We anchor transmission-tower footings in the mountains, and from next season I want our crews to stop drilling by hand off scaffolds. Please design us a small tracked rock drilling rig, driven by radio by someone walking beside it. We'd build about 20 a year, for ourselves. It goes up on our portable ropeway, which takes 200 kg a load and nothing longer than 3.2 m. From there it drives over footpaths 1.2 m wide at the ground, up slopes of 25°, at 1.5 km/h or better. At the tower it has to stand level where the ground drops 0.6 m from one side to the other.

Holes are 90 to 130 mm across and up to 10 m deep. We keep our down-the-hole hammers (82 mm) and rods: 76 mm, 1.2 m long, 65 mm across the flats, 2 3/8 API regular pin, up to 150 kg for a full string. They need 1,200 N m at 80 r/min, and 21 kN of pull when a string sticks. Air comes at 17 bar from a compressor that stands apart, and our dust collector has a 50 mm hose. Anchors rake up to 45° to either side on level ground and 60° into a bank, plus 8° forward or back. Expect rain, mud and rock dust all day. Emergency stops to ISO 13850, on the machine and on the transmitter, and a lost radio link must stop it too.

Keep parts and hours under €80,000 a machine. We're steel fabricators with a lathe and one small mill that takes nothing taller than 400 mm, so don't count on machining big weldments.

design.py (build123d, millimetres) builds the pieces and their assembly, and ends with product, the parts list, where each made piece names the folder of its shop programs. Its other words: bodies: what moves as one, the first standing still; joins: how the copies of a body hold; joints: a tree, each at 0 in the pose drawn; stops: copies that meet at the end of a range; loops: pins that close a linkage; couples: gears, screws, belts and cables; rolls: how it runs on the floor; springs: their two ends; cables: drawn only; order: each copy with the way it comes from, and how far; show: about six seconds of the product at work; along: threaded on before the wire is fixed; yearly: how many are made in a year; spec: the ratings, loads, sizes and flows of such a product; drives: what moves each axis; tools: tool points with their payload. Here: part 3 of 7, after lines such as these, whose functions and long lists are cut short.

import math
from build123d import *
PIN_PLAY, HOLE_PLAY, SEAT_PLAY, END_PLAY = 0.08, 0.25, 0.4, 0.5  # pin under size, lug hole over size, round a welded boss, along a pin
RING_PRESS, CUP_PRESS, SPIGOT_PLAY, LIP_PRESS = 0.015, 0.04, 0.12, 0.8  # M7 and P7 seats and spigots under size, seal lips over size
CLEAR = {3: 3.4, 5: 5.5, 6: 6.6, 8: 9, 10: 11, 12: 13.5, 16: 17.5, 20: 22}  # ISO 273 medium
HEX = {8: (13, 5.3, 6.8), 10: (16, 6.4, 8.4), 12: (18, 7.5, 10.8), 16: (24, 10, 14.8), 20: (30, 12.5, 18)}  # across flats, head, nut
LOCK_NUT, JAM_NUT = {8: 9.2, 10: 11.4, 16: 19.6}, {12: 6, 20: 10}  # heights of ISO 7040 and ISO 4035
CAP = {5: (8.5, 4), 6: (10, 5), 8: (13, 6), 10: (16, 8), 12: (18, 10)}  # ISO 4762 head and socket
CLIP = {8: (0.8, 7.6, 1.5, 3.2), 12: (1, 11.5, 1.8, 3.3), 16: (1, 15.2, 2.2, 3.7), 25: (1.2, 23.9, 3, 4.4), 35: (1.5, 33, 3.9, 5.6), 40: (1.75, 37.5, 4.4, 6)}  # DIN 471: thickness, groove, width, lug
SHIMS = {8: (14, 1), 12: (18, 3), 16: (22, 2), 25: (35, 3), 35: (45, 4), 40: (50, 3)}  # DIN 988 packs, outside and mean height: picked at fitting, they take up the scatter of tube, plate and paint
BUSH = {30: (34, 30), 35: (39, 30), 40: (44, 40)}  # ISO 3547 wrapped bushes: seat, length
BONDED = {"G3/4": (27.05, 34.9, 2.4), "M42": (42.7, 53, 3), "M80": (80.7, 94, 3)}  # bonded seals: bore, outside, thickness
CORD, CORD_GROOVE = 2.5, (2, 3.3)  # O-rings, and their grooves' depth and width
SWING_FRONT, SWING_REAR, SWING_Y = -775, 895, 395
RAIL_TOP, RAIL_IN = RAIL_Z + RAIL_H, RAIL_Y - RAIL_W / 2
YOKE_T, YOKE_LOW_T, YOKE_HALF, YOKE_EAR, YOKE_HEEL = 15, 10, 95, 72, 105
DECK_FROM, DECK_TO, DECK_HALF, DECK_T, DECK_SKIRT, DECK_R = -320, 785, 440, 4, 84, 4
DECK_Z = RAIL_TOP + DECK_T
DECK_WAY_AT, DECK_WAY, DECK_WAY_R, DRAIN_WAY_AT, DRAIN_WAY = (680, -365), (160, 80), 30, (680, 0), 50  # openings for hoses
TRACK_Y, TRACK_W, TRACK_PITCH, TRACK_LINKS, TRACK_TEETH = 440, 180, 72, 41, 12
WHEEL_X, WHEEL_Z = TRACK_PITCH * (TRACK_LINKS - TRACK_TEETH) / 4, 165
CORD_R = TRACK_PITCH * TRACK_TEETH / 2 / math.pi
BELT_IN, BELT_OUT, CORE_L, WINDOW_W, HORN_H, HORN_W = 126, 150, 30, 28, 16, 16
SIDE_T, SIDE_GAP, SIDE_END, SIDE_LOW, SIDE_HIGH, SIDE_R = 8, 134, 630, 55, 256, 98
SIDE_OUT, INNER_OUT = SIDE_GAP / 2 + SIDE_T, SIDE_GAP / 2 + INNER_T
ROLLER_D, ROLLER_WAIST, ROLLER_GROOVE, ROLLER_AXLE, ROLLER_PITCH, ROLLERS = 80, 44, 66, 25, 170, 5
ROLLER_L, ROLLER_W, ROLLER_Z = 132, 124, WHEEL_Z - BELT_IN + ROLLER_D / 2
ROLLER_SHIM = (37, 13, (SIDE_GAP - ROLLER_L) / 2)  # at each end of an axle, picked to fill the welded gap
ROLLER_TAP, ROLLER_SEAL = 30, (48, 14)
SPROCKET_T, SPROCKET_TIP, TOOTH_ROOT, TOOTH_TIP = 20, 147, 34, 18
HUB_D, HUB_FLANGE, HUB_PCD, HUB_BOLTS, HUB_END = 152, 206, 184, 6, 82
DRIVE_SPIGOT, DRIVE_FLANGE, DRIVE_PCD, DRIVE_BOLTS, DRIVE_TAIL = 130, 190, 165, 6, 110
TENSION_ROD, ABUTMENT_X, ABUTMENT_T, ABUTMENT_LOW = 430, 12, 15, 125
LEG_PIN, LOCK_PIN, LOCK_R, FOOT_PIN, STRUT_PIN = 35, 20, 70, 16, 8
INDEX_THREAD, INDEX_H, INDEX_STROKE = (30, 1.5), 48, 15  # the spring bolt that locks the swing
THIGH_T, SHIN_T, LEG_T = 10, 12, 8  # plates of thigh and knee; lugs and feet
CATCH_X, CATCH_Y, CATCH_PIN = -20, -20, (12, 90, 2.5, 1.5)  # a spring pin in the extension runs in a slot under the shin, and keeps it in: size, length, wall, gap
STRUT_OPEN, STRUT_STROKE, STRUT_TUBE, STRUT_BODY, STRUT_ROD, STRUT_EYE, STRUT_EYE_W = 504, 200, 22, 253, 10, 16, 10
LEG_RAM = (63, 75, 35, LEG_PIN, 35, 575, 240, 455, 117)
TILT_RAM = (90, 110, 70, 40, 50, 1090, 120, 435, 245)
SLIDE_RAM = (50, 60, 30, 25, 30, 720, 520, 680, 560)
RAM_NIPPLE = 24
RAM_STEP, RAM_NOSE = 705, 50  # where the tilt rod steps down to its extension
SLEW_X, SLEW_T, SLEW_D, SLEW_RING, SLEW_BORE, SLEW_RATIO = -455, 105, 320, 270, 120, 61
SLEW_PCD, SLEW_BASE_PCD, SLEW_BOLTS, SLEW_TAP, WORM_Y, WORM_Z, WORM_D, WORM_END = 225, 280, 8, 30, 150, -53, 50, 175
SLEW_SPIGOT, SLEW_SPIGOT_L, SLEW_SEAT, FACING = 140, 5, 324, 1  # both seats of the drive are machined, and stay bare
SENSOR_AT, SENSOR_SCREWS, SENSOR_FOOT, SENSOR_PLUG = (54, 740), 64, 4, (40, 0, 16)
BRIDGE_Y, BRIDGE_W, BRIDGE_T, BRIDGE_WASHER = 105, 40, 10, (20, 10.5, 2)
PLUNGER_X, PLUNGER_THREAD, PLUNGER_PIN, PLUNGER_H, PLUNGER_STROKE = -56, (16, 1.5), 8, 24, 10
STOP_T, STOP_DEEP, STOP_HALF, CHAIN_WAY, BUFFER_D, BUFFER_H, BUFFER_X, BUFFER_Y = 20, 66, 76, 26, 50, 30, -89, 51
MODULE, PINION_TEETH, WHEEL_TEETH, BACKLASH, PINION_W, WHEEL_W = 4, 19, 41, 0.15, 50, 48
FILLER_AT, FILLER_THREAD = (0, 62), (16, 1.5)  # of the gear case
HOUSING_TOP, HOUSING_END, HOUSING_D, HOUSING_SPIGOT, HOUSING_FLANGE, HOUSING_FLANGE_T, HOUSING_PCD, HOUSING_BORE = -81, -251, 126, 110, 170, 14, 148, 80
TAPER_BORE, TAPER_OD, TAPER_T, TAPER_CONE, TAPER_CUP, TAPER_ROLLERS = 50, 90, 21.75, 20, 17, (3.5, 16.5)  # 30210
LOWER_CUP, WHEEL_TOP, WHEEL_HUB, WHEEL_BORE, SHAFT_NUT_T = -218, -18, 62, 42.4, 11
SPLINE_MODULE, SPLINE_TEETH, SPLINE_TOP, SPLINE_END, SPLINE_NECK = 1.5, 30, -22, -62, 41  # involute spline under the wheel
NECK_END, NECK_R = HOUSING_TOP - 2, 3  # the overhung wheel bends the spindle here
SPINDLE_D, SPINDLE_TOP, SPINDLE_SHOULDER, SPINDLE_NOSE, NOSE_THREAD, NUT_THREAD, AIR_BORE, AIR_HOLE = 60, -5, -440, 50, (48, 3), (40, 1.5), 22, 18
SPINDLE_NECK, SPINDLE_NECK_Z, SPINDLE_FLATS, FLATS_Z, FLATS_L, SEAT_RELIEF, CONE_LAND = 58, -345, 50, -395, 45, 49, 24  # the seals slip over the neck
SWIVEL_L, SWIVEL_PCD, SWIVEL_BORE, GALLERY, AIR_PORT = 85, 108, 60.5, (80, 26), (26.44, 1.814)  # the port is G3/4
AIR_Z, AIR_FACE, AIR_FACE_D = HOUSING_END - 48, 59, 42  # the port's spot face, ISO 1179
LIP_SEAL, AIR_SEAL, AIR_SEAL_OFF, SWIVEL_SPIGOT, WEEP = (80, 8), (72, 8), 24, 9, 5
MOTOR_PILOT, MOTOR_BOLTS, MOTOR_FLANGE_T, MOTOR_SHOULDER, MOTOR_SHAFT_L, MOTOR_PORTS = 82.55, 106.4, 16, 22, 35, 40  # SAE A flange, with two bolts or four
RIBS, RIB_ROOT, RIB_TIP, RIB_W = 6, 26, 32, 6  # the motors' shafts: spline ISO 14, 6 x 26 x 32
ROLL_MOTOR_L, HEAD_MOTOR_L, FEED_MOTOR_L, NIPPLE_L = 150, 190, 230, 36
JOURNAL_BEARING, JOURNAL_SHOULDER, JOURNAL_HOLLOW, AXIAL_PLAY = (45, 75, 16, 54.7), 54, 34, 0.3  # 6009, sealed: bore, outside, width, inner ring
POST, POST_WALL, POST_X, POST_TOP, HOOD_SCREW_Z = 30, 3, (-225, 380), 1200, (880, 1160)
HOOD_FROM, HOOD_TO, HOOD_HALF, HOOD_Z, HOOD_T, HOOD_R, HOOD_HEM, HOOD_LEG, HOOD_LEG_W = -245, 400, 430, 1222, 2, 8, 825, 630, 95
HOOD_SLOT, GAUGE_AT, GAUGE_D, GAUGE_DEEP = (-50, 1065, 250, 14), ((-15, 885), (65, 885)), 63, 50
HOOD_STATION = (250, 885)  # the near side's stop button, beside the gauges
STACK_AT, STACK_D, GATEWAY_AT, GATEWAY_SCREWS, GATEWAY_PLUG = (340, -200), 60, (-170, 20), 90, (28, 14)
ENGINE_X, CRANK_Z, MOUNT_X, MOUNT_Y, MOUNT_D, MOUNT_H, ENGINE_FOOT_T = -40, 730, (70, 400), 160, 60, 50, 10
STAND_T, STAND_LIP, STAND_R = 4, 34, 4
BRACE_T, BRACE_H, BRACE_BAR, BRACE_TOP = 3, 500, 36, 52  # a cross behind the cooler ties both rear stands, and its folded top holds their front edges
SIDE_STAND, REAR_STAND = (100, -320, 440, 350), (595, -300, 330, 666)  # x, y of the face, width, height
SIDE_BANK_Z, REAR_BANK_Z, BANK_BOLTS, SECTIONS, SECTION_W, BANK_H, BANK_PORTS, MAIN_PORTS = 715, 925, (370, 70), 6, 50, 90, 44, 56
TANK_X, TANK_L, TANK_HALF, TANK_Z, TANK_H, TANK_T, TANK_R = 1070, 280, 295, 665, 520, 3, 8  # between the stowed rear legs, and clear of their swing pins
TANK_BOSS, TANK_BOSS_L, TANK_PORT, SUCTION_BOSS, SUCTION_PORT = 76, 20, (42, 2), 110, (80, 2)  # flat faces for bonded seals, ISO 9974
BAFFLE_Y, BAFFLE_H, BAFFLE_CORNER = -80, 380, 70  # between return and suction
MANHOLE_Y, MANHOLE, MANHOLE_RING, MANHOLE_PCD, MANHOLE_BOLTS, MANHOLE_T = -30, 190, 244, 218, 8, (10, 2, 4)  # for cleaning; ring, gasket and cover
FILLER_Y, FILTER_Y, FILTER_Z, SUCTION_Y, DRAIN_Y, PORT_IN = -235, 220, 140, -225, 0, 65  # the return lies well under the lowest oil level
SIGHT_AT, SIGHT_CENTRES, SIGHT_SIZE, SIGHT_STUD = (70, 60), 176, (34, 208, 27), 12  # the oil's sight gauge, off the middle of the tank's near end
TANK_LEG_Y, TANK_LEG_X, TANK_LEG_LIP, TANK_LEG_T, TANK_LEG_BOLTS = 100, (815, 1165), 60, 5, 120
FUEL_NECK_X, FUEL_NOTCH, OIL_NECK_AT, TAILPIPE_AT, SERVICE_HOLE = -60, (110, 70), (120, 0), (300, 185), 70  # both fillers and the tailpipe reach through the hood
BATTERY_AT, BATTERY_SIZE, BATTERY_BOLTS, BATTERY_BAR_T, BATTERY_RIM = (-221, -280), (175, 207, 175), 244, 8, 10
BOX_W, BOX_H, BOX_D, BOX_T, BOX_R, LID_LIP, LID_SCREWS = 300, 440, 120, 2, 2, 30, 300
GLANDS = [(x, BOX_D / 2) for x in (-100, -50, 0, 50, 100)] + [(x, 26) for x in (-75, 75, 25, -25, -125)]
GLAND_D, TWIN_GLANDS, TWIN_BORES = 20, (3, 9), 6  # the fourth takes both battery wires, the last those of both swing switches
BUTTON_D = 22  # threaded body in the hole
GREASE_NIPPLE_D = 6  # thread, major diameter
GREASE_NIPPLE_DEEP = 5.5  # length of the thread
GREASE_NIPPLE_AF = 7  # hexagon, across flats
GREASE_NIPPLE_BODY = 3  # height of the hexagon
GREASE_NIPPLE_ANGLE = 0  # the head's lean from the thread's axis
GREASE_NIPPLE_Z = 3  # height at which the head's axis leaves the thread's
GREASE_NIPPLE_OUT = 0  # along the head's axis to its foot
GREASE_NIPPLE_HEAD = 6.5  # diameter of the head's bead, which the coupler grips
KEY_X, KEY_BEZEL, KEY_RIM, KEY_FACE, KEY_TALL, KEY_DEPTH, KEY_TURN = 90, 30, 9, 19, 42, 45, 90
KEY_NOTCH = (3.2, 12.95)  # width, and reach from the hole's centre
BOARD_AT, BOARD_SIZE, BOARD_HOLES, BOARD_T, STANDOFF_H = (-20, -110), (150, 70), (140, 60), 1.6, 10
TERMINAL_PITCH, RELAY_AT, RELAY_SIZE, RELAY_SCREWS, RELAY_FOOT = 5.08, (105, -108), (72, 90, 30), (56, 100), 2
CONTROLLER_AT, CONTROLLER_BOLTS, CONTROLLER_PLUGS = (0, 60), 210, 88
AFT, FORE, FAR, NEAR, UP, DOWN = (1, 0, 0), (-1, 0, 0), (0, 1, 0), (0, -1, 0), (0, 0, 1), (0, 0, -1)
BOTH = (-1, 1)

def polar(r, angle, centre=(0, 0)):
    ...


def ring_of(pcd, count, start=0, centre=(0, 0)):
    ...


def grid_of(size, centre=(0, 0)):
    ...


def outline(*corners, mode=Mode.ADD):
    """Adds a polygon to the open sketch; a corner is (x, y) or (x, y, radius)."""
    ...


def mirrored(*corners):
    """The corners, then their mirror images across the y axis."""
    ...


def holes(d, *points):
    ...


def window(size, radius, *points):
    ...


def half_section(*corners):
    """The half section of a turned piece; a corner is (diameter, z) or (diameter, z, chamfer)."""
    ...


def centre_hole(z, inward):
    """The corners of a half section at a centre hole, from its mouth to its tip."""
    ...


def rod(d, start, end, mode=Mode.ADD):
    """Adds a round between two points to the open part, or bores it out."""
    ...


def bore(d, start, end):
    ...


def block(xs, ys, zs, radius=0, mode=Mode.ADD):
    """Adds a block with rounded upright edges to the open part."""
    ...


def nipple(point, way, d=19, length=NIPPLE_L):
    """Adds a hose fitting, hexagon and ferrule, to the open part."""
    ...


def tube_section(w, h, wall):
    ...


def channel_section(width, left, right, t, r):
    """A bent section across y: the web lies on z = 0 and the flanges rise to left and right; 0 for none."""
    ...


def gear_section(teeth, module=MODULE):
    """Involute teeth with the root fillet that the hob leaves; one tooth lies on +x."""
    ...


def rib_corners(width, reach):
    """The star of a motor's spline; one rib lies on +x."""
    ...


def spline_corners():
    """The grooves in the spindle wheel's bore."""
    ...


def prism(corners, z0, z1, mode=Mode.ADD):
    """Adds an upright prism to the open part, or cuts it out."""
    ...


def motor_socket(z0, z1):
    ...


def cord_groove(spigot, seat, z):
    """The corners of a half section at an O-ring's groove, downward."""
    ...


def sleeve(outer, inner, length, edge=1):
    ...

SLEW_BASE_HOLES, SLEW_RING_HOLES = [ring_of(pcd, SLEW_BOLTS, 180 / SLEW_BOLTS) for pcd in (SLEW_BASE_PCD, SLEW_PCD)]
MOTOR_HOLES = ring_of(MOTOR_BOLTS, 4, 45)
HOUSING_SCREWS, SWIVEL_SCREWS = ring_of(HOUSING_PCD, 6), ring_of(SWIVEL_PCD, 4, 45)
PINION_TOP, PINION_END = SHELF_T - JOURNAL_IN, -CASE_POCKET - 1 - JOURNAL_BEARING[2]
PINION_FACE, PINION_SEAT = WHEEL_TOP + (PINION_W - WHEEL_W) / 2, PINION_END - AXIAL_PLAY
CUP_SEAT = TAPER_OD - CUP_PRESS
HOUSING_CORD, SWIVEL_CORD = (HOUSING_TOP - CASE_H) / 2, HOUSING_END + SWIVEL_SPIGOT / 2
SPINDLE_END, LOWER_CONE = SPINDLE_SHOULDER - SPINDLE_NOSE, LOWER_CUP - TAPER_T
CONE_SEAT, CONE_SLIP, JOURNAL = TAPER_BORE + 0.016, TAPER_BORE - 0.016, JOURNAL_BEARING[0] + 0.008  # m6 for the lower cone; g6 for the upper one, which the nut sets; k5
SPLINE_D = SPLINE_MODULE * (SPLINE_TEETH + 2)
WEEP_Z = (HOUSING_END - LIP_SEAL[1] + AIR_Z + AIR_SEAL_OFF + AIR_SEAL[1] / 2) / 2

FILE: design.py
def make_spindle():
    """The absorber is made up on its nose to 2 kN m with thread locker, more than the head gives in reverse; a spanner holds it by its flats."""
    cone, seat, nut, nose = LOWER_CONE, CONE_SEAT, NUT_THREAD[0], NOSE_THREAD[0]
    with BuildPart() as spindle:
        revolve(half_section(*centre_hole(SPINDLE_TOP, -1)[::-1], (nut, SPINDLE_TOP, 1), (nut, WHEEL_TOP - 1), (nut - 2.4, WHEEL_TOP - 1), (nut - 2.4, SPLINE_TOP),
                             (SPLINE_D, SPLINE_TOP), (SPLINE_D, SPLINE_END), (SPLINE_NECK, SPLINE_END), (SPLINE_NECK, NECK_END),
                             (CONE_SLIP, NECK_END, 0.5), (CONE_SLIP, HOUSING_TOP - CONE_LAND), (SEAT_RELIEF, HOUSING_TOP - CONE_LAND - 2), (SEAT_RELIEF, cone + CONE_LAND + 2), (seat, cone + CONE_LAND), (seat, cone),
                             (SPINDLE_D, cone, 1.5), (SPINDLE_D, SPINDLE_NECK_Z + 4), (SPINDLE_NECK, SPINDLE_NECK_Z), (SPINDLE_NECK, SPINDLE_SHOULDER, 0.5), (nose - 4.4, SPINDLE_SHOULDER), (nose - 4.4, SPINDLE_SHOULDER - 6),
                             (nose, SPINDLE_SHOULDER - 6), (nose, SPINDLE_END, 2), (AIR_BORE, SPINDLE_END), (AIR_BORE, AIR_Z + AIR_HOLE / 2), (0, AIR_Z + AIR_HOLE / 2 + 0.3 * AIR_BORE)), Axis.Z)
        fillet(spindle.edges().filter_by(GeomType.CIRCLE).sort_by_distance((SPLINE_NECK / 2, 0, NECK_END))[0], NECK_R)
        with BuildSketch(Plane.XY.offset(SPLINE_END)):
            Circle(SPLINE_D)
            add(gear_section(SPLINE_TEETH, SPLINE_MODULE), mode=Mode.SUBTRACT)
        extrude(amount=SPLINE_TOP - SPLINE_END, dir=UP, mode=Mode.SUBTRACT)
        bore(AIR_HOLE, (-SPINDLE_D, 0, AIR_Z), (SPINDLE_D, 0, AIR_Z))
        with BuildSketch(Plane.YZ):
            with Locations(*[(s * (SPINDLE_FLATS / 2 + 15), FLATS_Z) for s in BOTH]):
                RectangleRounded(30, FLATS_L, 8)
        extrude(amount=SPINDLE_D, both=True, mode=Mode.SUBTRACT)
    return spindle.part


def gear_bore(d, length, grooves):
    """Cuts a splined bore with lead-ins down into the open part."""
    revolve(half_section((0, 0), (d + 1.6, 0), (d, -0.8), (d, 0.8 - length), (d + 1.6, -length), (0, -length)), Axis.Z, mode=Mode.SUBTRACT)
    prism(grooves, -length, 0, Mode.SUBTRACT)


def make_spindle_wheel():
    with BuildPart() as wheel:
        extrude(gear_section(WHEEL_TEETH), WHEEL_W, dir=DOWN)
        rod(WHEEL_HUB, (0, 0, 0), (0, 0, HOUSING_TOP - WHEEL_TOP))
        gear_bore(WHEEL_BORE, WHEEL_TOP - HOUSING_TOP, spline_corners())
    return wheel.part


def journals(top, end):
    """The half section of a hollow shaft with a journal at each end, and a spline for the motor in its top."""
    wide, socket = JOURNAL_BEARING[2], top - MOTOR_SHAFT_L - 5
    return half_section((RIB_ROOT, top, 0.8), (JOURNAL, top, 1), (JOURNAL, top - wide), (JOURNAL_SHOULDER, top - wide), (JOURNAL_SHOULDER, end + wide),
                        (JOURNAL, end + wide), (JOURNAL, end, 1), (JOURNAL_HOLLOW, end, 1), (JOURNAL_HOLLOW, socket), (RIB_ROOT, socket))


def make_pinion():
    """Its heights are those below the shelf."""
    with BuildPart() as pinion:
        with BuildSketch(Plane.XY.offset(PINION_FACE)):
            add(gear_section(PINION_TEETH))
            holes(JOURNAL, (0, 0))
        extrude(amount=-PINION_W)
        revolve(journals(PINION_TOP, PINION_END), Axis.Z)
        motor_socket(PINION_END, PINION_TOP)
    return pinion.part


def make_air_swivel():
    """It stands still round the spindle and lets the air in between two seals; its top carries the grease seal."""
    end, seal_floor = HOUSING_END - SWIVEL_L, HOUSING_END - LIP_SEAL[1]
    inside = []
    for d, w, z in ((*AIR_SEAL, AIR_Z - AIR_SEAL_OFF), (*GALLERY, AIR_Z), (*AIR_SEAL, AIR_Z + AIR_SEAL_OFF)):
        inside += [(SWIVEL_BORE, z - w / 2), (d, z - w / 2), (d, z + w / 2), (SWIVEL_BORE, z + w / 2)]
    spigot, top = CUP_SEAT - SPIGOT_PLAY, HOUSING_END + SWIVEL_SPIGOT
    with BuildPart() as swivel:
        revolve(half_section((LIP_SEAL[0], top, 0.5), (spigot, top, 0.5), *cord_groove(spigot, TAPER_OD, SWIVEL_CORD), (spigot, HOUSING_END), (HOUSING_D, HOUSING_END, 1), (HOUSING_D, end, 1), (SWIVEL_BORE, end, 1), *inside,
                             (SWIVEL_BORE, seal_floor), (LIP_SEAL[0], seal_floor)), Axis.Z)
        for x, y in SWIVEL_SCREWS:
            bore(CLEAR[8], (x, y, HOUSING_END), (x, y, end))
        bore(AIR_PORT[0], (-HOUSING_D, 0, AIR_Z), (-SWIVEL_BORE / 2, 0, AIR_Z))
        bore(AIR_FACE_D, (-HOUSING_D, 0, AIR_Z), (-AIR_FACE, 0, AIR_Z))
        bore(WEEP, (0, 0, WEEP_Z), (HOUSING_D, 0, WEEP_Z))  # air that passes the upper seal leaves here, not through the gear case
    return swivel.part


# ---------------------------------------------------------------- power pack
def make_post():
    with BuildPart() as tube:
        extrude(tube_section(POST, POST, POST_WALL), POST_TOP - DECK_Z)
        for z in HOOD_SCREW_Z:
            bore(CLEAR[8], (0, -POST, z - DECK_Z), (0, POST, z - DECK_Z))
    return tube.part


GATEWAY_HOLES = [(GATEWAY_AT[0], GATEWAY_AT[1] + s * GATEWAY_SCREWS / 2) for s in BOTH]
STATION_HOLES = [(HOOD_STATION[0], HOOD_STATION[1] + s * SENSOR_SCREWS / 2) for s in BOTH]


def make_hood():
    """Drawn as it lies on the brake, sides up: z is the depth below its top, and +y is the near side."""
    deep, hem = HOOD_Z - HOOD_LEG, HOOD_Z - HOOD_HEM
    with BuildPart() as hood:
        extrude(channel_section(2 * HOOD_HALF, deep, deep, HOOD_T, HOOD_R).moved(Pos(HOOD_FROM, 0, 0)), HOOD_TO - HOOD_FROM, dir=AFT)
        with BuildSketch(Plane.XZ):
            outline((HOOD_FROM + HOOD_LEG_W, hem, 20), (HOOD_TO + 1, hem), (HOOD_TO + 1, deep + 1), (HOOD_FROM + HOOD_LEG_W, deep + 1))
            with Locations(*[(x, HOOD_Z - z) for x in POST_X for z in HOOD_SCREW_Z]):
                Circle(CLEAR[8] / 2)
            with Locations((HOOD_SLOT[0], HOOD_Z - HOOD_SLOT[1])):
                SlotOverall(*HOOD_SLOT[2:])
        extrude(amount=HOOD_HALF, both=True, mode=Mode.SUBTRACT)
        with BuildSketch(Plane.XZ):
            with Locations((FUEL_NECK_X, hem)):
                RectangleRounded(FUEL_NOTCH[0], 2 * FUEL_NOTCH[1], 30)
        extrude(amount=HOOD_HALF, dir=NEAR, mode=Mode.SUBTRACT)
        for d, (x, z) in [(GAUGE_D + END_PLAY, p) for p in GAUGE_AT] + [(CLINCH_HOLE, p) for p in STATION_HOLES]:
            bore(d, (x, 0, HOOD_Z - z), (x, HOOD_HALF, HOOD_Z - z))
        for d, (x, y) in [(STACK_D + 20, STACK_AT), (SERVICE_HOLE, OIL_NECK_AT), (SERVICE_HOLE, TAILPIPE_AT), (GATEWAY_PLUG[0] + 2, GATEWAY_AT)] + [(CLEAR[8], p) for p in GATEWAY_HOLES]:
            bore(d, (x, -y, 0), (x, -y, HOOD_T))
    return hood.part


def stand(width, height, bolts, screws=()):
    """A folded upright that is welded to the deck; x is its height."""
    with BuildPart() as part:
        extrude(channel_section(width, STAND_LIP, STAND_LIP, STAND_T, STAND_R), height, dir=AFT)
        for d, points in ((10, bolts), (8, screws)):
            for x, y in points:
                bore(CLEAR[d], (x, y, 0), (x, y, STAND_T))
    return part.part


def make_side_stand():
    return stand(*SIDE_STAND[2:], grid_of(BANK_BOLTS[::-1], (SIDE_BANK_Z - DECK_Z, 0)))


def make_rear_stand():
    middle = REAR_BANK_Z - DECK_Z
    return stand(*REAR_STAND[2:], grid_of(BANK_BOLTS, (middle, 0)), [(middle + y, x) for x, y in CONTROLLER_HOLES])


def make_stand_brace():
    """Drawn as it lies on the brake: the cross on z = 0 with +y up, and the top folded toward the front, open for the cooler."""
    half, deep = -REAR_STAND[1], REAR_STAND[2] + BRACE_T
    size = (2 * (half - BRACE_BAR), BRACE_H - 2 * BRACE_BAR)
    with BuildPart() as brace:
        extrude(channel_section(BRACE_H, 0, deep, BRACE_T, BRACE_T), half, both=True)
        with BuildSketch() as openings:
            Rectangle(*size)
            for s in BOTH:
                Rectangle(2 * size[0], BRACE_BAR, rotation=s * math.degrees(math.atan2(size[1], size[0])), mode=Mode.SUBTRACT)
            fillet(openings.vertices(), 12)
        extrude(amount=BRACE_T, mode=Mode.SUBTRACT)
        with BuildSketch(Plane.XZ):
            with Locations((0, deep)):
                RectangleRounded(2 * (half - BRACE_TOP), 2 * (deep - BRACE_TOP), 30)
        extrude(amount=BRACE_H, dir=FAR, mode=Mode.SUBTRACT)
        with Locations(*[(s * half, BRACE_H / 2, 0) for s in BOTH]):
            Box(2 * (STAND_LIP + BRACE_T), 4 * BRACE_T, 4 * BRACE_T, mode=Mode.SUBTRACT)  # the fold clears the stands' corners
    return brace.part


def tank_half(wall_ports, floor_ports):
    """One long wall, on z = 0, and one narrow wall of the oil tank; the second half is turned over against it. A port is (diameter, across, along)."""
    with BuildPart() as half:
        extrude(channel_section(TANK_H, TANK_L - TANK_T, 0, TANK_T, TANK_R), TANK_HALF, both=True)
        for d, x, y in wall_ports:
            bore(d, (x, y - TANK_H / 2, 0), (x, y - TANK_H / 2, TANK_T))
        for d, x, z in floor_ports:
            bore(d, (x, -TANK_H / 2, z), (x, TANK_T - TANK_H / 2, z))
    return half.part


def make_tank_front():
    return tank_half([(TANK_BOSS + SEAT_PLAY, FILTER_Y, FILTER_Z)], [(SUCTION_BOSS + SEAT_PLAY, SUCTION_Y, TANK_L / 2), (TANK_BOSS + SEAT_PLAY, DRAIN_Y, PORT_IN)])


def make_tank_back():
    return tank_half([], [(TANK_BOSS + SEAT_PLAY, FILLER_Y, PORT_IN), (MANHOLE, MANHOLE_Y, TANK_L / 2)])


def make_tank_baffle():
    """The oil passes over it and through its cut corners; the origin is on the floor."""
    x = TANK_L / 2 - TANK_T
    with BuildPart() as plate:
        with BuildSketch():
            outline(*mirrored((x - BAFFLE_CORNER, 0), (x, BAFFLE_CORNER), (x, BAFFLE_H, 10)))
        extrude(amount=TANK_T)
    return plate.part


MANHOLE_HOLES = ring_of(MANHOLE_PCD, MANHOLE_BOLTS, 180 / MANHOLE_BOLTS)


def manhole_disc(opening, d, thick):
    with BuildPart() as disc:
        with BuildSketch():
            Circle(MANHOLE_RING / 2)
            if opening:
                holes(opening, (0, 0))
            holes(d, *MANHOLE_HOLES)
        extrude(amount=thick)
    return disc.part


def make_manhole_ring():
    return manhole_disc(MANHOLE - 10, 8, MANHOLE_T[0])  # tapped M8


def make_manhole_gasket():
    """Drawn before the cover squeezes it by a fifth."""
    return manhole_disc(MANHOLE, CLEAR[8], MANHOLE_T[1] / 0.8)


def make_manhole_cover():
    return manhole_disc(0, CLEAR[8], MANHOLE_T[2])


SIGHT_HOLES = [(SIGHT_AT[0], SIGHT_AT[1] + s * SIGHT_CENTRES / 2) for s in BOTH]


def make_tank_end():
    x, y = TANK_L / 2 - TANK_T, TANK_H / 2 - TANK_T
    with BuildPart() as plate:
        with BuildSketch():
            outline((-x, -y, TANK_R), (x, -y), (x, y, TANK_R), (-x, y))
        extrude(amount=TANK_T)
    return plate.part


def make_tank_sight_end():
    with BuildPart() as plate:
        add(make_tank_end())
        for x, y in SIGHT_HOLES:
            bore(CLEAR[12], (x, y, 0), (x, y, TANK_T))
    return plate.part


def make_tank_boss():
    return sleeve(TANK_BOSS, TANK_PORT[0], TANK_BOSS_L, 0.5)


def make_suction_boss():
    return sleeve(SUCTION_BOSS, SUCTION_PORT[0], TANK_BOSS_L, 0.5)


TANK_LEG_H = TANK_Z - RAIL_TOP - YOKE_T


def make_tank_leg():
    """It reaches back from the rear yoke; x = 0 lies midway between its bolts."""
    with BuildPart() as leg:
        section = channel_section(TANK_LEG_H, TANK_LEG_LIP, TANK_LEG_LIP, TANK_LEG_T, TANK_LEG_T)
        extrude(section.moved(Pos(TANK_LEG_X[0] - SWING_REAR, 0, 0)), TANK_LEG_X[1] - TANK_LEG_X[0], dir=AFT)
        for s in BOTH:  # in both flanges, so that one piece serves both sides
            x, z = s * TANK_LEG_BOLTS / 2, TANK_LEG_LIP / 2 + TANK_LEG_T
            bore(CLEAR[12], (x, -TANK_LEG_H / 2, z), (x, TANK_LEG_H / 2, z))
    return leg.part


def make_battery_frame():
    """Welded to the deck, it keeps the battery from sliding."""
    with BuildPart() as frame:
        with BuildSketch():
            RectangleRounded(BATTERY_SIZE[0] + 2 * BATTERY_RIM, BATTERY_SIZE[1] + 2 * BATTERY_RIM, BATTERY_RIM)
            window((BATTERY_SIZE[0] + END_PLAY, BATTERY_SIZE[1] + END_PLAY), 4, (0, 0))
        extrude(amount=LEG_T)
    return frame.part


def make_battery_bar():
    with BuildPart() as bar:
        with BuildSketch():
            RectangleRounded(30, BATTERY_BOLTS + 30, 8)
            holes(CLEAR[8], *[(0, s * BATTERY_BOLTS / 2) for s in BOTH])
        extrude(amount=BATTERY_BAR_T)
    return bar.part


def tray(w, h, deep):
    """Adds a sheet with four folded walls to the open part."""
    # The corners are welded shut before coating, and are drawn open, as the brake leaves them
    inset = BOX_T + BOX_R
    extrude(channel_section(h, deep, deep, BOX_T, BOX_R), w / 2 - inset, both=True)
    extrude(channel_section(w, deep, deep, BOX_T, BOX_R).moved(Rot(0, 0, 90)), h / 2 - inset, both=True)


LID_SCREW_AT = [(s, y * LID_SCREWS / 2) for s in BOTH for y in BOTH]
CONTROLLER_HOLES = [(CONTROLLER_AT[0] + s * CONTROLLER_BOLTS / 2, CONTROLLER_AT[1]) for s in BOTH]
RELAY_HOLES = grid_of(RELAY_SCREWS, RELAY_AT)
BOX_BOLTS = grid_of(BANK_BOLTS[::-1])
LID_SCREW_Z, CLINCH_HOLE, STANDOFF_HOLE = BOX_D - 12, 8.7, 4.2


def board_posts(centre=(0, 0)):
    return [(centre[0] + i * BOARD_HOLES[0] / 2, centre[1] + j * BOARD_HOLES[1] / 2) for i in (-1, 0, 1) for j in BOTH]

def make_control_box():
    with BuildPart() as box:
        tray(BOX_W, BOX_H, BOX_D)
        for d, points in ((CLEAR[10], BOX_BOLTS), (CLEAR[8], CONTROLLER_HOLES), (STANDOFF_HOLE, board_posts(BOARD_AT) + RELAY_HOLES)):
            for x, y in points:
                bore(d, (x, y, 0), (x, y, BOX_T))
        for x, z in GLANDS:
            bore(GLAND_D + END_PLAY, (x, -BOX_H / 2, z), (x, 0, z))
        for x in (0, KEY_X):
            bore(BUTTON_D + 0.3, (x, BOX_H / 2, BOX_D / 2), (x, 0, BOX_D / 2))
        block((KEY_X, KEY_X + KEY_NOTCH[1]), (BOX_H / 2 - BOX_T, BOX_H / 2), [(BOX_D + s * KEY_NOTCH[0]) / 2 for s in BOTH], mode=Mode.SUBTRACT)
        for s, y in LID_SCREW_AT:
            bore(CLINCH_HOLE, (s * BOX_W / 2, y, LID_SCREW_Z), (0, y, LID_SCREW_Z))
    return box.part


def make_control_lid():
    with BuildPart() as lid:
        tray(BOX_W + 2 * BOX_T + 1, BOX_H + 2 * BOX_T + 1, LID_LIP)
        for s, y in LID_SCREW_AT:
            z = BOX_D + BOX_R + BOX_T - LID_SCREW_Z
            bore(CLEAR[6], (s * BOX_W, y, z), (0, y, z))
    return lid.part


def make_stop_board():
    with BuildPart() as board:
        with BuildSketch():
            Rectangle(*BOARD_SIZE)
            holes(3.2, *board_posts())
        extrude(amount=BOARD_T)
    return board.part


# ---------------------------------------------------------------- standard parts
def make_hex_bolt(d, length):
    with BuildPart() as bolt:
        with BuildSketch():
            RegularPolygon(HEX[d][0] / 2, 6, major_radius=False)
        extrude(amount=HEX[d][1])
        rod(d, (0, 0, 0), (0, 0, -length))
    return bolt.part


def make_cap_screw(d, length):
    with BuildPart() as screw:
        revolve(half_section((0, d), (CAP[d][0], d, d / 10), (CAP[d][0], 0), (d, 0), (d, -length, 0.6), (0, -length)), Axis.Z)
        with BuildSketch(Plane.XY.offset(d)):
            RegularPolygon(CAP[d][1] / 2, 6, major_radius=False)
        extrude(amount=-0.55 * d, mode=Mode.SUBTRACT)
    return screw.part


def make_button_screw(d, length):
    high = 0.55 * d
    with BuildPart() as screw:
        revolve(half_section((0, high), (0.7 * d, high), (1.4 * d, 0.6 * high), (1.75 * d, 0.15 * high), (1.75 * d, 0), (d, 0), (d, -length, 0.4), (0, -length)), Axis.Z)
        with BuildSketch(Plane.XY.offset(high)):
            RegularPolygon(0.3 * d, 6, major_radius=False)
        extrude(amount=-0.6 * high, mode=Mode.SUBTRACT)
    return screw.part


def nut(d, flats, high):
    with BuildPart() as part:
        with BuildSketch():
            RegularPolygon(flats / 2, 6, major_radius=False)
            holes(d, (0, 0))
        extrude(amount=high)
    return part.part


def make_nut(d):
    return nut(d, HEX[d][0], HEX[d][2])


def make_jam_nut(d):
    return nut(d, HEX[d][0], JAM_NUT[d])


def make_lock_nut(d):
    flats, _, high = HEX[d]
    with BuildPart() as part:
        add(make_nut(d))
        revolve(half_section((d, high), (0.94 * flats, high), (0.8 * flats, LOCK_NUT[d]), (d, LOCK_NUT[d])), Axis.Z)
    return part.part


def make_tension_rod():
    with BuildPart() as bar:
        rod(20, (0, 0, 0), (0, 0, -TENSION_ROD))
    return bar.part


def make_dowel():
    with BuildPart() as dowel:
        revolve(half_section((0, 0), (8, 0, 0.8), (8, 28, 0.8), (0, 28)), Axis.Z)
    return dowel.part


def make_circlip(d):
    thick, groove, wide, lug = CLIP[d]
    with BuildPart() as clip:
        with BuildSketch():
            with Locations((0, 0.2 * wide)):
                Circle(groove / 2 + 0.8 * wide)
            with Locations((0, -groove / 2)):
                Rectangle(0.45 * d + 1, 1.8 * lug)
            Circle(groove / 2, mode=Mode.SUBTRACT)
            Rectangle(0.15 * d, d, align=(Align.CENTER, Align.MAX), mode=Mode.SUBTRACT)
        extrude(amount=thick)
    return clip.part


def make_bush(d):
    seat, length = BUSH[d]
    with BuildPart() as bush:
        revolve(half_section((d, 0), (seat, 0, 0.4), (seat, length, 0.4), (d, length)), Axis.Z)
    return bush.part


def make_o_ring(d):
    with BuildPart() as ring:
        Torus((d + CORD) / 2, CORD / 2)
    return ring.part


def make_filler_plug():
    with BuildPart() as plug:
        rod(FILLER_THREAD[0], (0, 0, -12), (0, 0, 0))
        nipple((0, 0, 0), UP, 18, 16)
    return plug.part


def lining(size, radius):
    """A rubber U-section round an opening in the deck, whose top is z = 0."""
    with BuildPart() as part:
        for grow, z0, z1, mode in ((6, -DECK_T - 2, 2, Mode.ADD), (6, -DECK_T, 0, Mode.SUBTRACT), (0, -DECK_T, 0, Mode.ADD), (-3, -DECK_T - 2, 2, Mode.SUBTRACT)):
            with BuildSketch(Plane.XY.offset(z0)):
                RectangleRounded(size[0] + 2 * grow, size[1] + 2 * grow, radius + grow) if size else Circle(radius + grow)
            extrude(amount=z1 - z0, dir=UP, mode=mode)
    return part.part


def make_edge_trim():
    return lining(DECK_WAY, DECK_WAY_R)


def make_grommet():
    return lining(None, DRAIN_WAY / 2)


def make_lock_pin(length):
    # A sprung ball behind its tip keeps it in, and is not drawn
    with BuildPart() as lock:
        revolve(half_section((0, 16), (30, 16, 2), (30, 0), (LOCK_PIN - 0.1, 0), (LOCK_PIN - 0.1, -length, 2), (0, -length)), Axis.Z)
        with Locations(Location((0, 0, 32), (90, 0, 0))):
            Torus(22, 3.5)
    return lock.part


def make_index_bolt_body():
    with BuildPart() as body:
        rod(INDEX_THREAD[0], (0, 0, -YOKE_T), (0, 0, 0))
        nipple((0, 0, 0), UP, 30, INDEX_H)
        bore(LOCK_PIN, (0, 0, -YOKE_T), (0, 0, INDEX_H - 10))
        bore(12.1, (0, 0, 0), (0, 0, INDEX_H))
    return body.part


def make_index_bolt_pin():
    tip, shoulder = -YOKE_T - INDEX_STROKE + 2, INDEX_H - 10 - INDEX_STROKE
    with BuildPart() as bolt:
        revolve(half_section((0, tip), (LOCK_PIN - 0.1, tip, 1.5), (LOCK_PIN - 0.1, shoulder), (12, shoulder), (12, INDEX_H), (24, INDEX_H), (24, INDEX_H + 12), (42, INDEX_H + 18), (42, INDEX_H + 28, 4), (0, INDEX_H + 28)), Axis.Z)
    return bolt.part


def make_plunger_body():
    with BuildPart() as body:
        rod(PLUNGER_THREAD[0], (0, 0, -BRIDGE_T), (0, 0, 0))
        nipple((0, 0, 0), UP, 16, PLUNGER_H)
        bore(PLUNGER_PIN, (0, 0, -BRIDGE_T), (0, 0, PLUNGER_H - 6))
        bore(5.1, (0, 0, 0), (0, 0, PLUNGER_H))
    return body.part


def make_plunger_pin():
    tip, shoulder = -BRIDGE_T - PLUNGER_STROKE, PLUNGER_H - 6 - PLUNGER_STROKE
    with BuildPart() as bolt:
        revolve(half_section((0, tip), (PLUNGER_PIN - 0.1, tip, 0.8), (PLUNGER_PIN - 0.1, shoulder), (5, shoulder), (5, PLUNGER_H), (16, PLUNGER_H), (16, PLUNGER_H + 10), (31, PLUNGER_H + 15), (31, PLUNGER_H + 23, 3), (0, PLUNGER_H + 23)), Axis.Z)
    return bolt.part


def flat_ring(outer, inner, thick):
    with BuildPart() as ring:
        with BuildSketch():
            Circle(outer / 2)
            holes(inner, (0, 0))
        extrude(amount=thick)
    return ring.part


def make_washer():
    return flat_ring(*BRIDGE_WASHER)


def make_shim_pack(d):
    return flat_ring(SHIMS[d][0], d + 0.1, SHIMS[d][1])


def make_roller_shim():
    return flat_ring(*ROLLER_SHIM)


def make_bonded_seal(size):
    inner, outer, thick = BONDED[size]
    return sleeve(outer, inner, thick, 0.2)


def make_grease_nipple():
    lean = math.radians(GREASE_NIPPLE_ANGLE)
    along = (math.sin(lean), 0, math.cos(lean))
    with BuildPart() as nipple:
        Cylinder(GREASE_NIPPLE_D / 2, GREASE_NIPPLE_DEEP, align=(Align.CENTER, Align.CENTER, Align.MAX))
        chamfer(nipple.edges().group_by(Axis.Z)[0], 0.6)
        with BuildSketch():
            RegularPolygon(GREASE_NIPPLE_AF / 2, 6, major_radius=False, rotation=30)  # a flat faces +x
        extrude(amount=GREASE_NIPPLE_BODY)
        with BuildSketch(Plane(origin=(0, 0, GREASE_NIPPLE_Z), x_dir=(along[2], 0, -along[0]), z_dir=(0, -1, 0))):  # half the head
            f = GREASE_NIPPLE_OUT
            Polygon((0, 0), (3, 0), (3, f), (2.45, f + 1.4), (2.45, f + 2.8), (GREASE_NIPPLE_HEAD / 2, f + 3.8), (GREASE_NIPPLE_HEAD / 2, f + 4.9), (1.6, f + 7.5), (0, f + 7.5), align=None)
        revolve(axis=Axis((0, 0, GREASE_NIPPLE_Z), along))
        with Locations(Plane(origin=(0, 0, GREASE_NIPPLE_Z), x_dir=(along[2], 0, -along[0]), z_dir=along).offset(GREASE_NIPPLE_OUT + 7.5)):
            Cylinder(1, 1, mode=Mode.SUBTRACT)
            with Locations((0, 0, -0.9)):
                Sphere(0.9)  # the ball that closes it
        with Locations((0, 0, -GREASE_NIPPLE_DEEP)):
            Cylinder(1.25, GREASE_NIPPLE_DEEP + GREASE_NIPPLE_Z, align=(Align.CENTER, Align.CENTER, Align.MIN), mode=Mode.SUBTRACT)
    return nipple.part


def make_catch_pin():
    d, length, wall, gap = CATCH_PIN
    with BuildPart() as pin:
        revolve(half_section((d - 2 * wall, 0), (d, 0, 0.5), (d, length, 0.5), (d - 2 * wall, length)), Axis.Z)
        block((0, d), (-gap / 2, gap / 2), (0, length), mode=Mode.SUBTRACT)
    return pin.part


def ball_track(size, play):
    _, outer, wide, ring = size
    low, high, crest = wide / 4 - play, 3 * wide / 4 + play, (outer + ring) / 2 + 10 * play
    return half_section((ring - 1, low), (crest, low), (crest, high), (ring - 1, high))


def make_ball_inner_ring(size):
    """With its balls and cage as one ridge"""
    inner, _, wide, ring = size
    with BuildPart() as part:
        add(sleeve(ring, inner, wide, 0.3))
        revolve(ball_track(size, 0), Axis.Z)
    return part.part


def make_ball_outer_ring(size):
    _, outer, wide, ring = size
    with BuildPart() as part:
        add(sleeve(outer, ring + 0.5, wide, 0.3))
        revolve(ball_track(size, 0.02), Axis.Z, mode=Mode.SUBTRACT)
    return part.part


TAPER_RACE, TAPER_APEX = 16, -128  # of the 30210


def make_taper_cup():
    race = [2 * (0.05 + (z - TAPER_APEX) * math.tan(math.radians(TAPER_RACE))) for z in (0, TAPER_CUP)]
    with BuildPart() as cup:
        revolve(half_section((race[0], 0), (TAPER_OD, 0, 1.2), (TAPER_OD, TAPER_CUP), (race[1], TAPER_CUP)), Axis.Z)
    return cup.part


def make_taper_cone():
    """With its rollers and cage as one ring"""
    low, race = TAPER_T - TAPER_CONE, [(2 * (z - TAPER_APEX) * math.tan(math.radians(TAPER_RACE)), z) for z in TAPER_ROLLERS]
    with BuildPart() as cone:
        revolve(half_section((TAPER_BORE, low), (60, low), (60, TAPER_ROLLERS[0] + 2), *race, (70, TAPER_T - 4), (70, TAPER_T), (TAPER_BORE, TAPER_T, 1.2)), Axis.Z)
    return cone.part


def make_shaft_nut():
    with BuildPart() as ring:
        revolve(half_section((NUT_THREAD[0], 0), (50, 0), (58, 2), (58, SHAFT_NUT_T, 0.5), (NUT_THREAD[0], SHAFT_NUT_T)), Axis.Z)
        with PolarLocations(29, 4):
            Box(5, 6, 2 * SHAFT_NUT_T, mode=Mode.SUBTRACT)
    return ring.part


def make_lip_seal():
    outer, w = LIP_SEAL
    with BuildPart() as seal:
        revolve(half_section((SPINDLE_D + 3.5, 0), (outer, 0, 0.7), (outer, w), (outer - 5, w), (outer - 5, 2.5), (SPINDLE_D + 5, 2.5), (SPINDLE_D + 5, w - 0.4), (SPINDLE_D + 3.5, w - 0.4), (SPINDLE_D - LIP_PRESS, w - 2.3), (SPINDLE_D + 3.3, 2.3)), Axis.Z)
    return seal.part


def make_air_seal():
    """A U-ring with its lips as moulded: they press on the spindle and on the groove's floor."""
    outer, w = AIR_SEAL[0], AIR_SEAL[1] - 1
    with BuildPart() as seal:
        revolve(half_section((SPINDLE_D, 0), (outer, 0), (outer + LIP_PRESS, w - 1), (outer - 3, w), (outer - 6, 3), (SPINDLE_D + 3, w), (SPINDLE_D - LIP_PRESS, w - 1)), Axis.Z)
    return seal.part


def make_buffer():
    with BuildPart() as buffer:
        revolve(half_section((0, BUFFER_H), (BUFFER_D, BUFFER_H, 3), (BUFFER_D, 0), (10, 0), (10, -STOP_T), (0, -STOP_T)), Axis.Z)
    return buffer.part


def make_engine_mount():
    with BuildPart() as mount:
        revolve(half_section((10, 0), (MOUNT_D, 0), (MOUNT_D, 3), (MOUNT_D - 8, MOUNT_H / 2), (MOUNT_D, MOUNT_H - 3), (MOUNT_D, MOUNT_H), (10, MOUNT_H), (10, MOUNT_H - 15), (0, MOUNT_H - 15), (0, 15), (10, 15)), Axis.Z)
    return mount.part


# ---------------------------------------------------------------- track and travel drive
def belt_station(s):
    """A place on the track's cord line, s from under the sprocket round its back; y points outward."""
    s, wrap, run = s % (TRACK_LINKS * TRACK_PITCH), math.pi * CORD_R, 2 * WHEEL_X
    turn = math.degrees(min(s, wrap) / CORD_R + min(max(s - wrap - run, 0), wrap) / CORD_R)
    x = WHEEL_X - min(max(s - wrap, 0), run) + max(s - 2 * wrap - run, 0)
    return Location(polar(CORD_R, turn - 90, (x, 0)), turn - 180)


def make_rubber_track():
    """Staggered tread bars outside, two rows of guide horns inside, and a window for each sprocket tooth."""
    inner, outer, tread, edge = BELT_IN - CORD_R, BELT_OUT - CORD_R, WHEEL_Z - CORD_R, WINDOW_W / 2
    stations = lambda phase: [belt_station((k + phase) * TRACK_PITCH) for k in range(TRACK_LINKS)]
    with BuildSketch(mode=Mode.PRIVATE) as band:
        SlotCenterToCenter(2 * WHEEL_X, 2 * BELT_OUT)
        SlotCenterToCenter(2 * WHEEL_X, 2 * BELT_IN, mode=Mode.SUBTRACT)
    with BuildPart() as track:
        for s in BOTH:
            with BuildSketch(Plane.XY.offset(s * edge)):
                add(band.sketch)
                with Locations(*stations(0.5 + s / 4)):
                    Polygon((-23, outer - 4), (23, outer - 4), (14, tread), (-14, tread), align=None)
            extrude(amount=s * (TRACK_W / 2 - edge))
            with BuildSketch(Plane.XY.offset(s * edge)):
                with Locations(*stations(0.5)):
                    Polygon((-16, inner + 2), (-8, inner - HORN_H), (8, inner - HORN_H), (16, inner + 2), align=None)
            extrude(amount=s * HORN_W)
        with BuildSketch():
            add(band.sketch)
            with Locations(*stations(0)):
                Rectangle(TRACK_PITCH - CORE_L, 40, mode=Mode.SUBTRACT)
        extrude(amount=edge, both=True)
    return track.part


def make_roller():
    end, groove, seal, inside = ROLLER_W / 2, ROLLER_GROOVE / 2, ROLLER_SEAL[0] + 1, ROLLER_L / 2 - ROLLER_SEAL[1] - 0.2
    half = [(ROLLER_AXLE + 0.1, inside), (seal, inside), (seal, end), (ROLLER_D, end, 2), (ROLLER_D, groove), (ROLLER_WAIST, groove)]
    with BuildPart() as roller:
        revolve(half_section(*half, *[(d, -z, *edge) for d, z, *edge in reversed(half)]), Axis.Z)
    return roller.part


def make_roller_axle():
    """Its end collars hold the face seals."""
    end, inside = ROLLER_L / 2, ROLLER_L / 2 - ROLLER_SEAL[1]
    half = [(0, end), (ROLLER_SEAL[0], end, 1), (ROLLER_SEAL[0], inside), (ROLLER_AXLE, inside)]
    with BuildPart() as axle:
        revolve(half_section(*half, *[(d, -z, *edge) for d, z, *edge in reversed(half)]), Axis.Z)
        for s in BOTH:
            bore(12, (0, 0, s * end), (0, 0, s * (end - ROLLER_TAP)))
    return axle.part


DRIVE_FACE, DRIVE_NIPPLES = -SIDE_GAP / 2, [(s * 25, 0, -SIDE_OUT - DRIVE_TAIL) for s in BOTH]
DRIVE_DRAINS = [(0, s * 36, -SIDE_OUT - DRIVE_TAIL) for s in BOTH]  # the lower one is capped
DRIVE_BARREL, HUB_BACK = 110, -SPROCKET_T / 2 - 20


def make_travel_drive_case():
    tail = -SIDE_OUT - DRIVE_TAIL
    with BuildPart() as case:
        revolve(half_section((0, tail), (116, tail, 8), (116, DRIVE_FACE - 14), (DRIVE_SPIGOT, DRIVE_FACE - 14, 1), (DRIVE_SPIGOT, DRIVE_FACE), (DRIVE_FLANGE, DRIVE_FACE, 1), (DRIVE_FLANGE, DRIVE_FACE + 22, 2),
                             (170, DRIVE_FACE + 22), (170, HUB_BACK - 0.5), (DRIVE_BARREL, HUB_BACK - 0.5), (DRIVE_BARREL, 50), (0, 50)), Axis.Z)
        for x, y in ring_of(DRIVE_PCD, DRIVE_BOLTS):
            bore(12, (x, y, DRIVE_FACE), (x, y, DRIVE_FACE + 20))
        for point in DRIVE_NIPPLES:
            nipple(point, DOWN)
        for point in DRIVE_DRAINS:
            nipple(point, DOWN, 15)
    return case.part


def make_travel_drive_hub():
    face = -SPROCKET_T / 2
    with BuildPart() as hub:
        revolve(half_section((DRIVE_BARREL + 0.1, HUB_BACK), (HUB_FLANGE, HUB_BACK, 2), (HUB_FLANGE, face), (HUB_D, face), (HUB_D, HUB_END, 4), (HUB_D - 20, HUB_END), (HUB_D - 24, HUB_END - 4), (0, HUB_END - 4),
                             (0, 50.1), (DRIVE_BARREL + 0.1, 50.1)), Axis.Z)
        for x, y in ring_of(HUB_PCD, HUB_BOLTS):
            bore(10, (x, y, face), (x, y, HUB_BACK + 1))
        for x, y in ring_of(80, 2, 90):  # oil plugs
            rod(18, (x, y, HUB_END - 5), (x, y, HUB_END - 1))
    return hub.part


# ---------------------------------------------------------------- cylinders and gas springs: along x, the base pin at the origin, the ports toward +z
def ram_eye(x, way, d, wide):
    """Adds an eye to the open part; its neck points along way."""
    rod(2 * d, (x, -wide / 2, 0), (x, wide / 2, 0))
    block(sorted((x, x + way * (d + 6))), (-wide / 2, wide / 2), (-0.8 * d, 0.8 * d))
    bore(d + 0.1, (x, -wide / 2, 0), (x, wide / 2, 0))


def ram_room(size):
    """Where the piston starts and ends in the barrel, and its length."""
    bore_d, _, _, d, _, _, stroke, *_ = size
    start, piston = d + 4 + round(0.45 * bore_d), round(0.8 * bore_d)
    return start, start + piston + stroke, piston


def ram_nipples(size):
    return [(size[8], s * 15, size[1] / 2 + 26) for s in BOTH]


def ram_barrel(size):
    bore_d, tube, rod_d, d, wide, _, _, front, valves = size
    start, end, _ = ram_room(size)
    with BuildPart() as barrel:
        rod(tube, (d + 4, 0, 0), (front, 0, 0))
        chamfer(barrel.edges().filter_by(GeomType.CIRCLE), 2)
        block((valves - 35, valves + 35), (-28, 28), (tube / 4, tube / 2 + 26), 4)  # load-holding valves
        rod(12, (start + 35, 0, tube / 2 + 10), (front - 60, 0, tube / 2 + 10))  # pipe to both ends
        for x in (start + 35, front - 60):
            rod(24, (x, 0, tube / 4), (x, 0, tube / 2 + 18))
        for point in ram_nipples(size):
            nipple(point, UP, 16, RAM_NIPPLE)
        ram_eye(0, 1, d, wide)
        bore(bore_d, (start, 0, 0), (end, 0, 0))
        bore(rod_d + 0.1, (start, 0, 0), (front, 0, 0))
    return barrel.part


def ram_rod(size, step=None):
    bore_d, _, rod_d, d, wide, closed, *_ = size
    start, _, piston = ram_room(size)
    with BuildPart() as part:
        rod(bore_d - 0.1, (start, 0, 0), (start + piston, 0, 0))
        rod(rod_d, (start, 0, 0), (step or closed - d - 4, 0, 0))
        if step:
            rod(RAM_NOSE, (step, 0, 0), (closed - d - 4, 0, 0))
        ram_eye(closed, -1, d, wide)
    return part.part


def make_leg_cylinder_barrel():
    return ram_barrel(LEG_RAM)


def make_leg_cylinder_rod():
    return ram_rod(LEG_RAM)


def make_tilt_cylinder_barrel():
    return ram_barrel(TILT_RAM)


def make_tilt_cylinder_rod():
    return ram_rod(TILT_RAM, RAM_STEP)


def make_slide_cylinder_barrel():
    return ram_barrel(SLIDE_RAM)


def make_slide_cylinder_rod():
    return ram_rod(SLIDE_RAM)


STRUT_NECK = 24


def strut_eye(x, way):
    rod(STRUT_EYE, (x, -STRUT_EYE_W / 2, 0), (x, STRUT_EYE_W / 2, 0))
    block(sorted((x, x + way * (STRUT_NECK + 1))), (-STRUT_EYE_W / 2, STRUT_EYE_W / 2), (-6, 6))
    bore(STRUT_PIN + 0.1, (x, -STRUT_EYE_W / 2, 0), (x, STRUT_EYE_W / 2, 0))


def make_gas_spring_tube():
    with BuildPart() as tube:
        rod(STRUT_TUBE, (STRUT_NECK, 0, 0), (STRUT_NECK + STRUT_BODY, 0, 0))
        chamfer(tube.edges().filter_by(GeomType.CIRCLE).sort_by(Axis.X)[0], 6)
        bore(STRUT_ROD + 0.2, (STRUT_NECK + 8, 0, 0), (STRUT_NECK + STRUT_BODY, 0, 0))
        strut_eye(0, 1)
    return tube.part


def make_gas_spring_rod():
    with BuildPart() as part:
        rod(STRUT_ROD, (STRUT_NECK + 8 + STRUT_STROKE, 0, 0), (STRUT_OPEN - STRUT_NECK, 0, 0))
        strut_eye(STRUT_OPEN, -1)
    return part.part


# ---------------------------------------------------------------- motors: the flange's face on z = 0, the shaft toward -z
def motor_nipples(length):
    return [(0, s * MOTOR_PORTS / 2, length) for s in BOTH]


def motor_body(length):
    """Adds what all three motors share, behind the flange, to the open part."""
    rod(MOTOR_PILOT - 0.05, (0, 0, -6), (0, 0, 0))
    rod(76, (0, 0, 0), (0, 0, 40))
    rod(84, (0, 0, 40), (0, 0, length))
    for zs in ((40, 95), (length - 30, length)):  # the gerotor set lies between them
        block((-27, 27), (-45, 45), zs, 8)
    bore(38.1, (0, 0, -6), (0, 0, 60))
    bore(48.2, (0, 0, 45), (0, 0, 60))  # the shaft's thrust collar


def square_flange():
    with BuildSketch(mode=Mode.PRIVATE) as flange:
        RectangleRounded(104, 104, 14)
        holes(CLEAR[12], *MOTOR_HOLES)
    extrude(flange.sketch, MOTOR_FLANGE_T)


def make_roll_motor_case():
    ear = MOTOR_BOLTS / 2 + 13
    with BuildPart() as case:
        with BuildSketch():
            outline((0, -52, 30), (ear, -12, 8), (ear, 12, 8), (0, 52, 30), (-ear, 12, 8), (-ear, -12, 8))
            Circle(47)
            holes(CLEAR[12], *[(s * MOTOR_BOLTS / 2, 0) for s in BOTH])
        extrude(amount=MOTOR_FLANGE_T)
        motor_body(ROLL_MOTOR_L)
        for point in motor_nipples(ROLL_MOTOR_L):
            nipple(point, UP, 22)
    return case.part


def make_head_motor_case():
    with BuildPart() as case:
        square_flange()
        motor_body(HEAD_MOTOR_L)
        for point in motor_nipples(HEAD_MOTOR_L):
            nipple(point, UP, 26)
    return case.part


FEED_PORTS = [(0, -85, FEED_MOTOR_L - 55 + s * MOTOR_PORTS / 2) for s in BOTH]
FEED_TAP, TAP_L = (-27, -65, FEED_MOTOR_L - 55), 24  # a test coupling in the push line, after the reducing valve


def make_feed_motor_case():
    """Its ports are on top of a valve block, whose knob sets the thrust on the bit; -y is up on the mast."""
    _, top, middle = Vector(FEED_PORTS[0]) + Vector(0, 0, MOTOR_PORTS / 2)
    with BuildPart() as case:
        square_flange()
        motor_body(FEED_MOTOR_L)
        block((-27, 27), (top, -30), (middle - 45, middle + 45), 3)
        rod(16, (0, top + 20, middle), (45, top + 20, middle))
        rod(36, (45, top + 20, middle), (65, top + 20, middle))
        for point in FEED_PORTS:
            nipple(point, NEAR, 22)
        nipple(FEED_TAP, FORE, 12, TAP_L)
    return case.part


def make_motor_shaft():
    end = -MOTOR_SHOULDER - MOTOR_SHAFT_L
    with BuildPart() as shaft:
        revolve(half_section((0, 59.9), (48, 59.9), (48, 45.1), (38, 45.1), (38, -MOTOR_SHOULDER), (RIB_ROOT - 0.03, -MOTOR_SHOULDER), (RIB_ROOT - 0.03, end, 1), (0, end)), Axis.Z)
        prism(rib_corners(RIB_W - 0.1, RIB_TIP / 2 - 0.3), end, -MOTOR_SHOULDER)
    return shaft.part


# ---------------------------------------------------------------- slewing drive: the ring's face on z = 0, the worm beside the ring on +y, along x
WORM_WHEEL, WORM_CASE, WORM_FLOOR, SLEW_BASE = 2 * WORM_Y - WORM_D - 1, 92, -77, -SLEW_T - FACING
SLEW_MOTOR_HOLES = [(WORM_Y + s * MOTOR_BOLTS / 2, WORM_Z) for s in BOTH]


def make_slewing_housing():
    with BuildPart() as housing:
        revolve(half_section((SLEW_BORE, SLEW_BASE - SLEW_SPIGOT_L), (SLEW_SPIGOT - 0.06, SLEW_BASE - SLEW_SPIGOT_L, 1), (SLEW_SPIGOT - 0.06, SLEW_BASE), (SLEW_D, SLEW_BASE, 3), (SLEW_D, -16, 8), (SLEW_BORE, -16)), Axis.Z)
        rod(WORM_CASE, (-WORM_END + 15, WORM_Y, WORM_Z), (WORM_END, WORM_Y, WORM_Z))
        block((WORM_END - 22, WORM_END), (WORM_Y - 68, WORM_Y + 68), (WORM_Z - 50, WORM_Z + 47))
        bore(WORM_WHEEL + 0.1, (0, 0, WORM_FLOOR), (0, 0, 0))
        bore(WORM_D + 0.1, (-WORM_END + 30, WORM_Y, WORM_Z), (WORM_END, WORM_Y, WORM_Z))
        bore(MOTOR_PILOT, (WORM_END - 8, WORM_Y, WORM_Z), (WORM_END, WORM_Y, WORM_Z))
        for y, z in SLEW_MOTOR_HOLES:
            bore(12, (WORM_END, y, z), (WORM_END - 20, y, z))
        for x, y in SLEW_BASE_HOLES:
            bore(16, (x, y, SLEW_BASE), (x, y, SLEW_BASE + SLEW_TAP))
    return housing.part
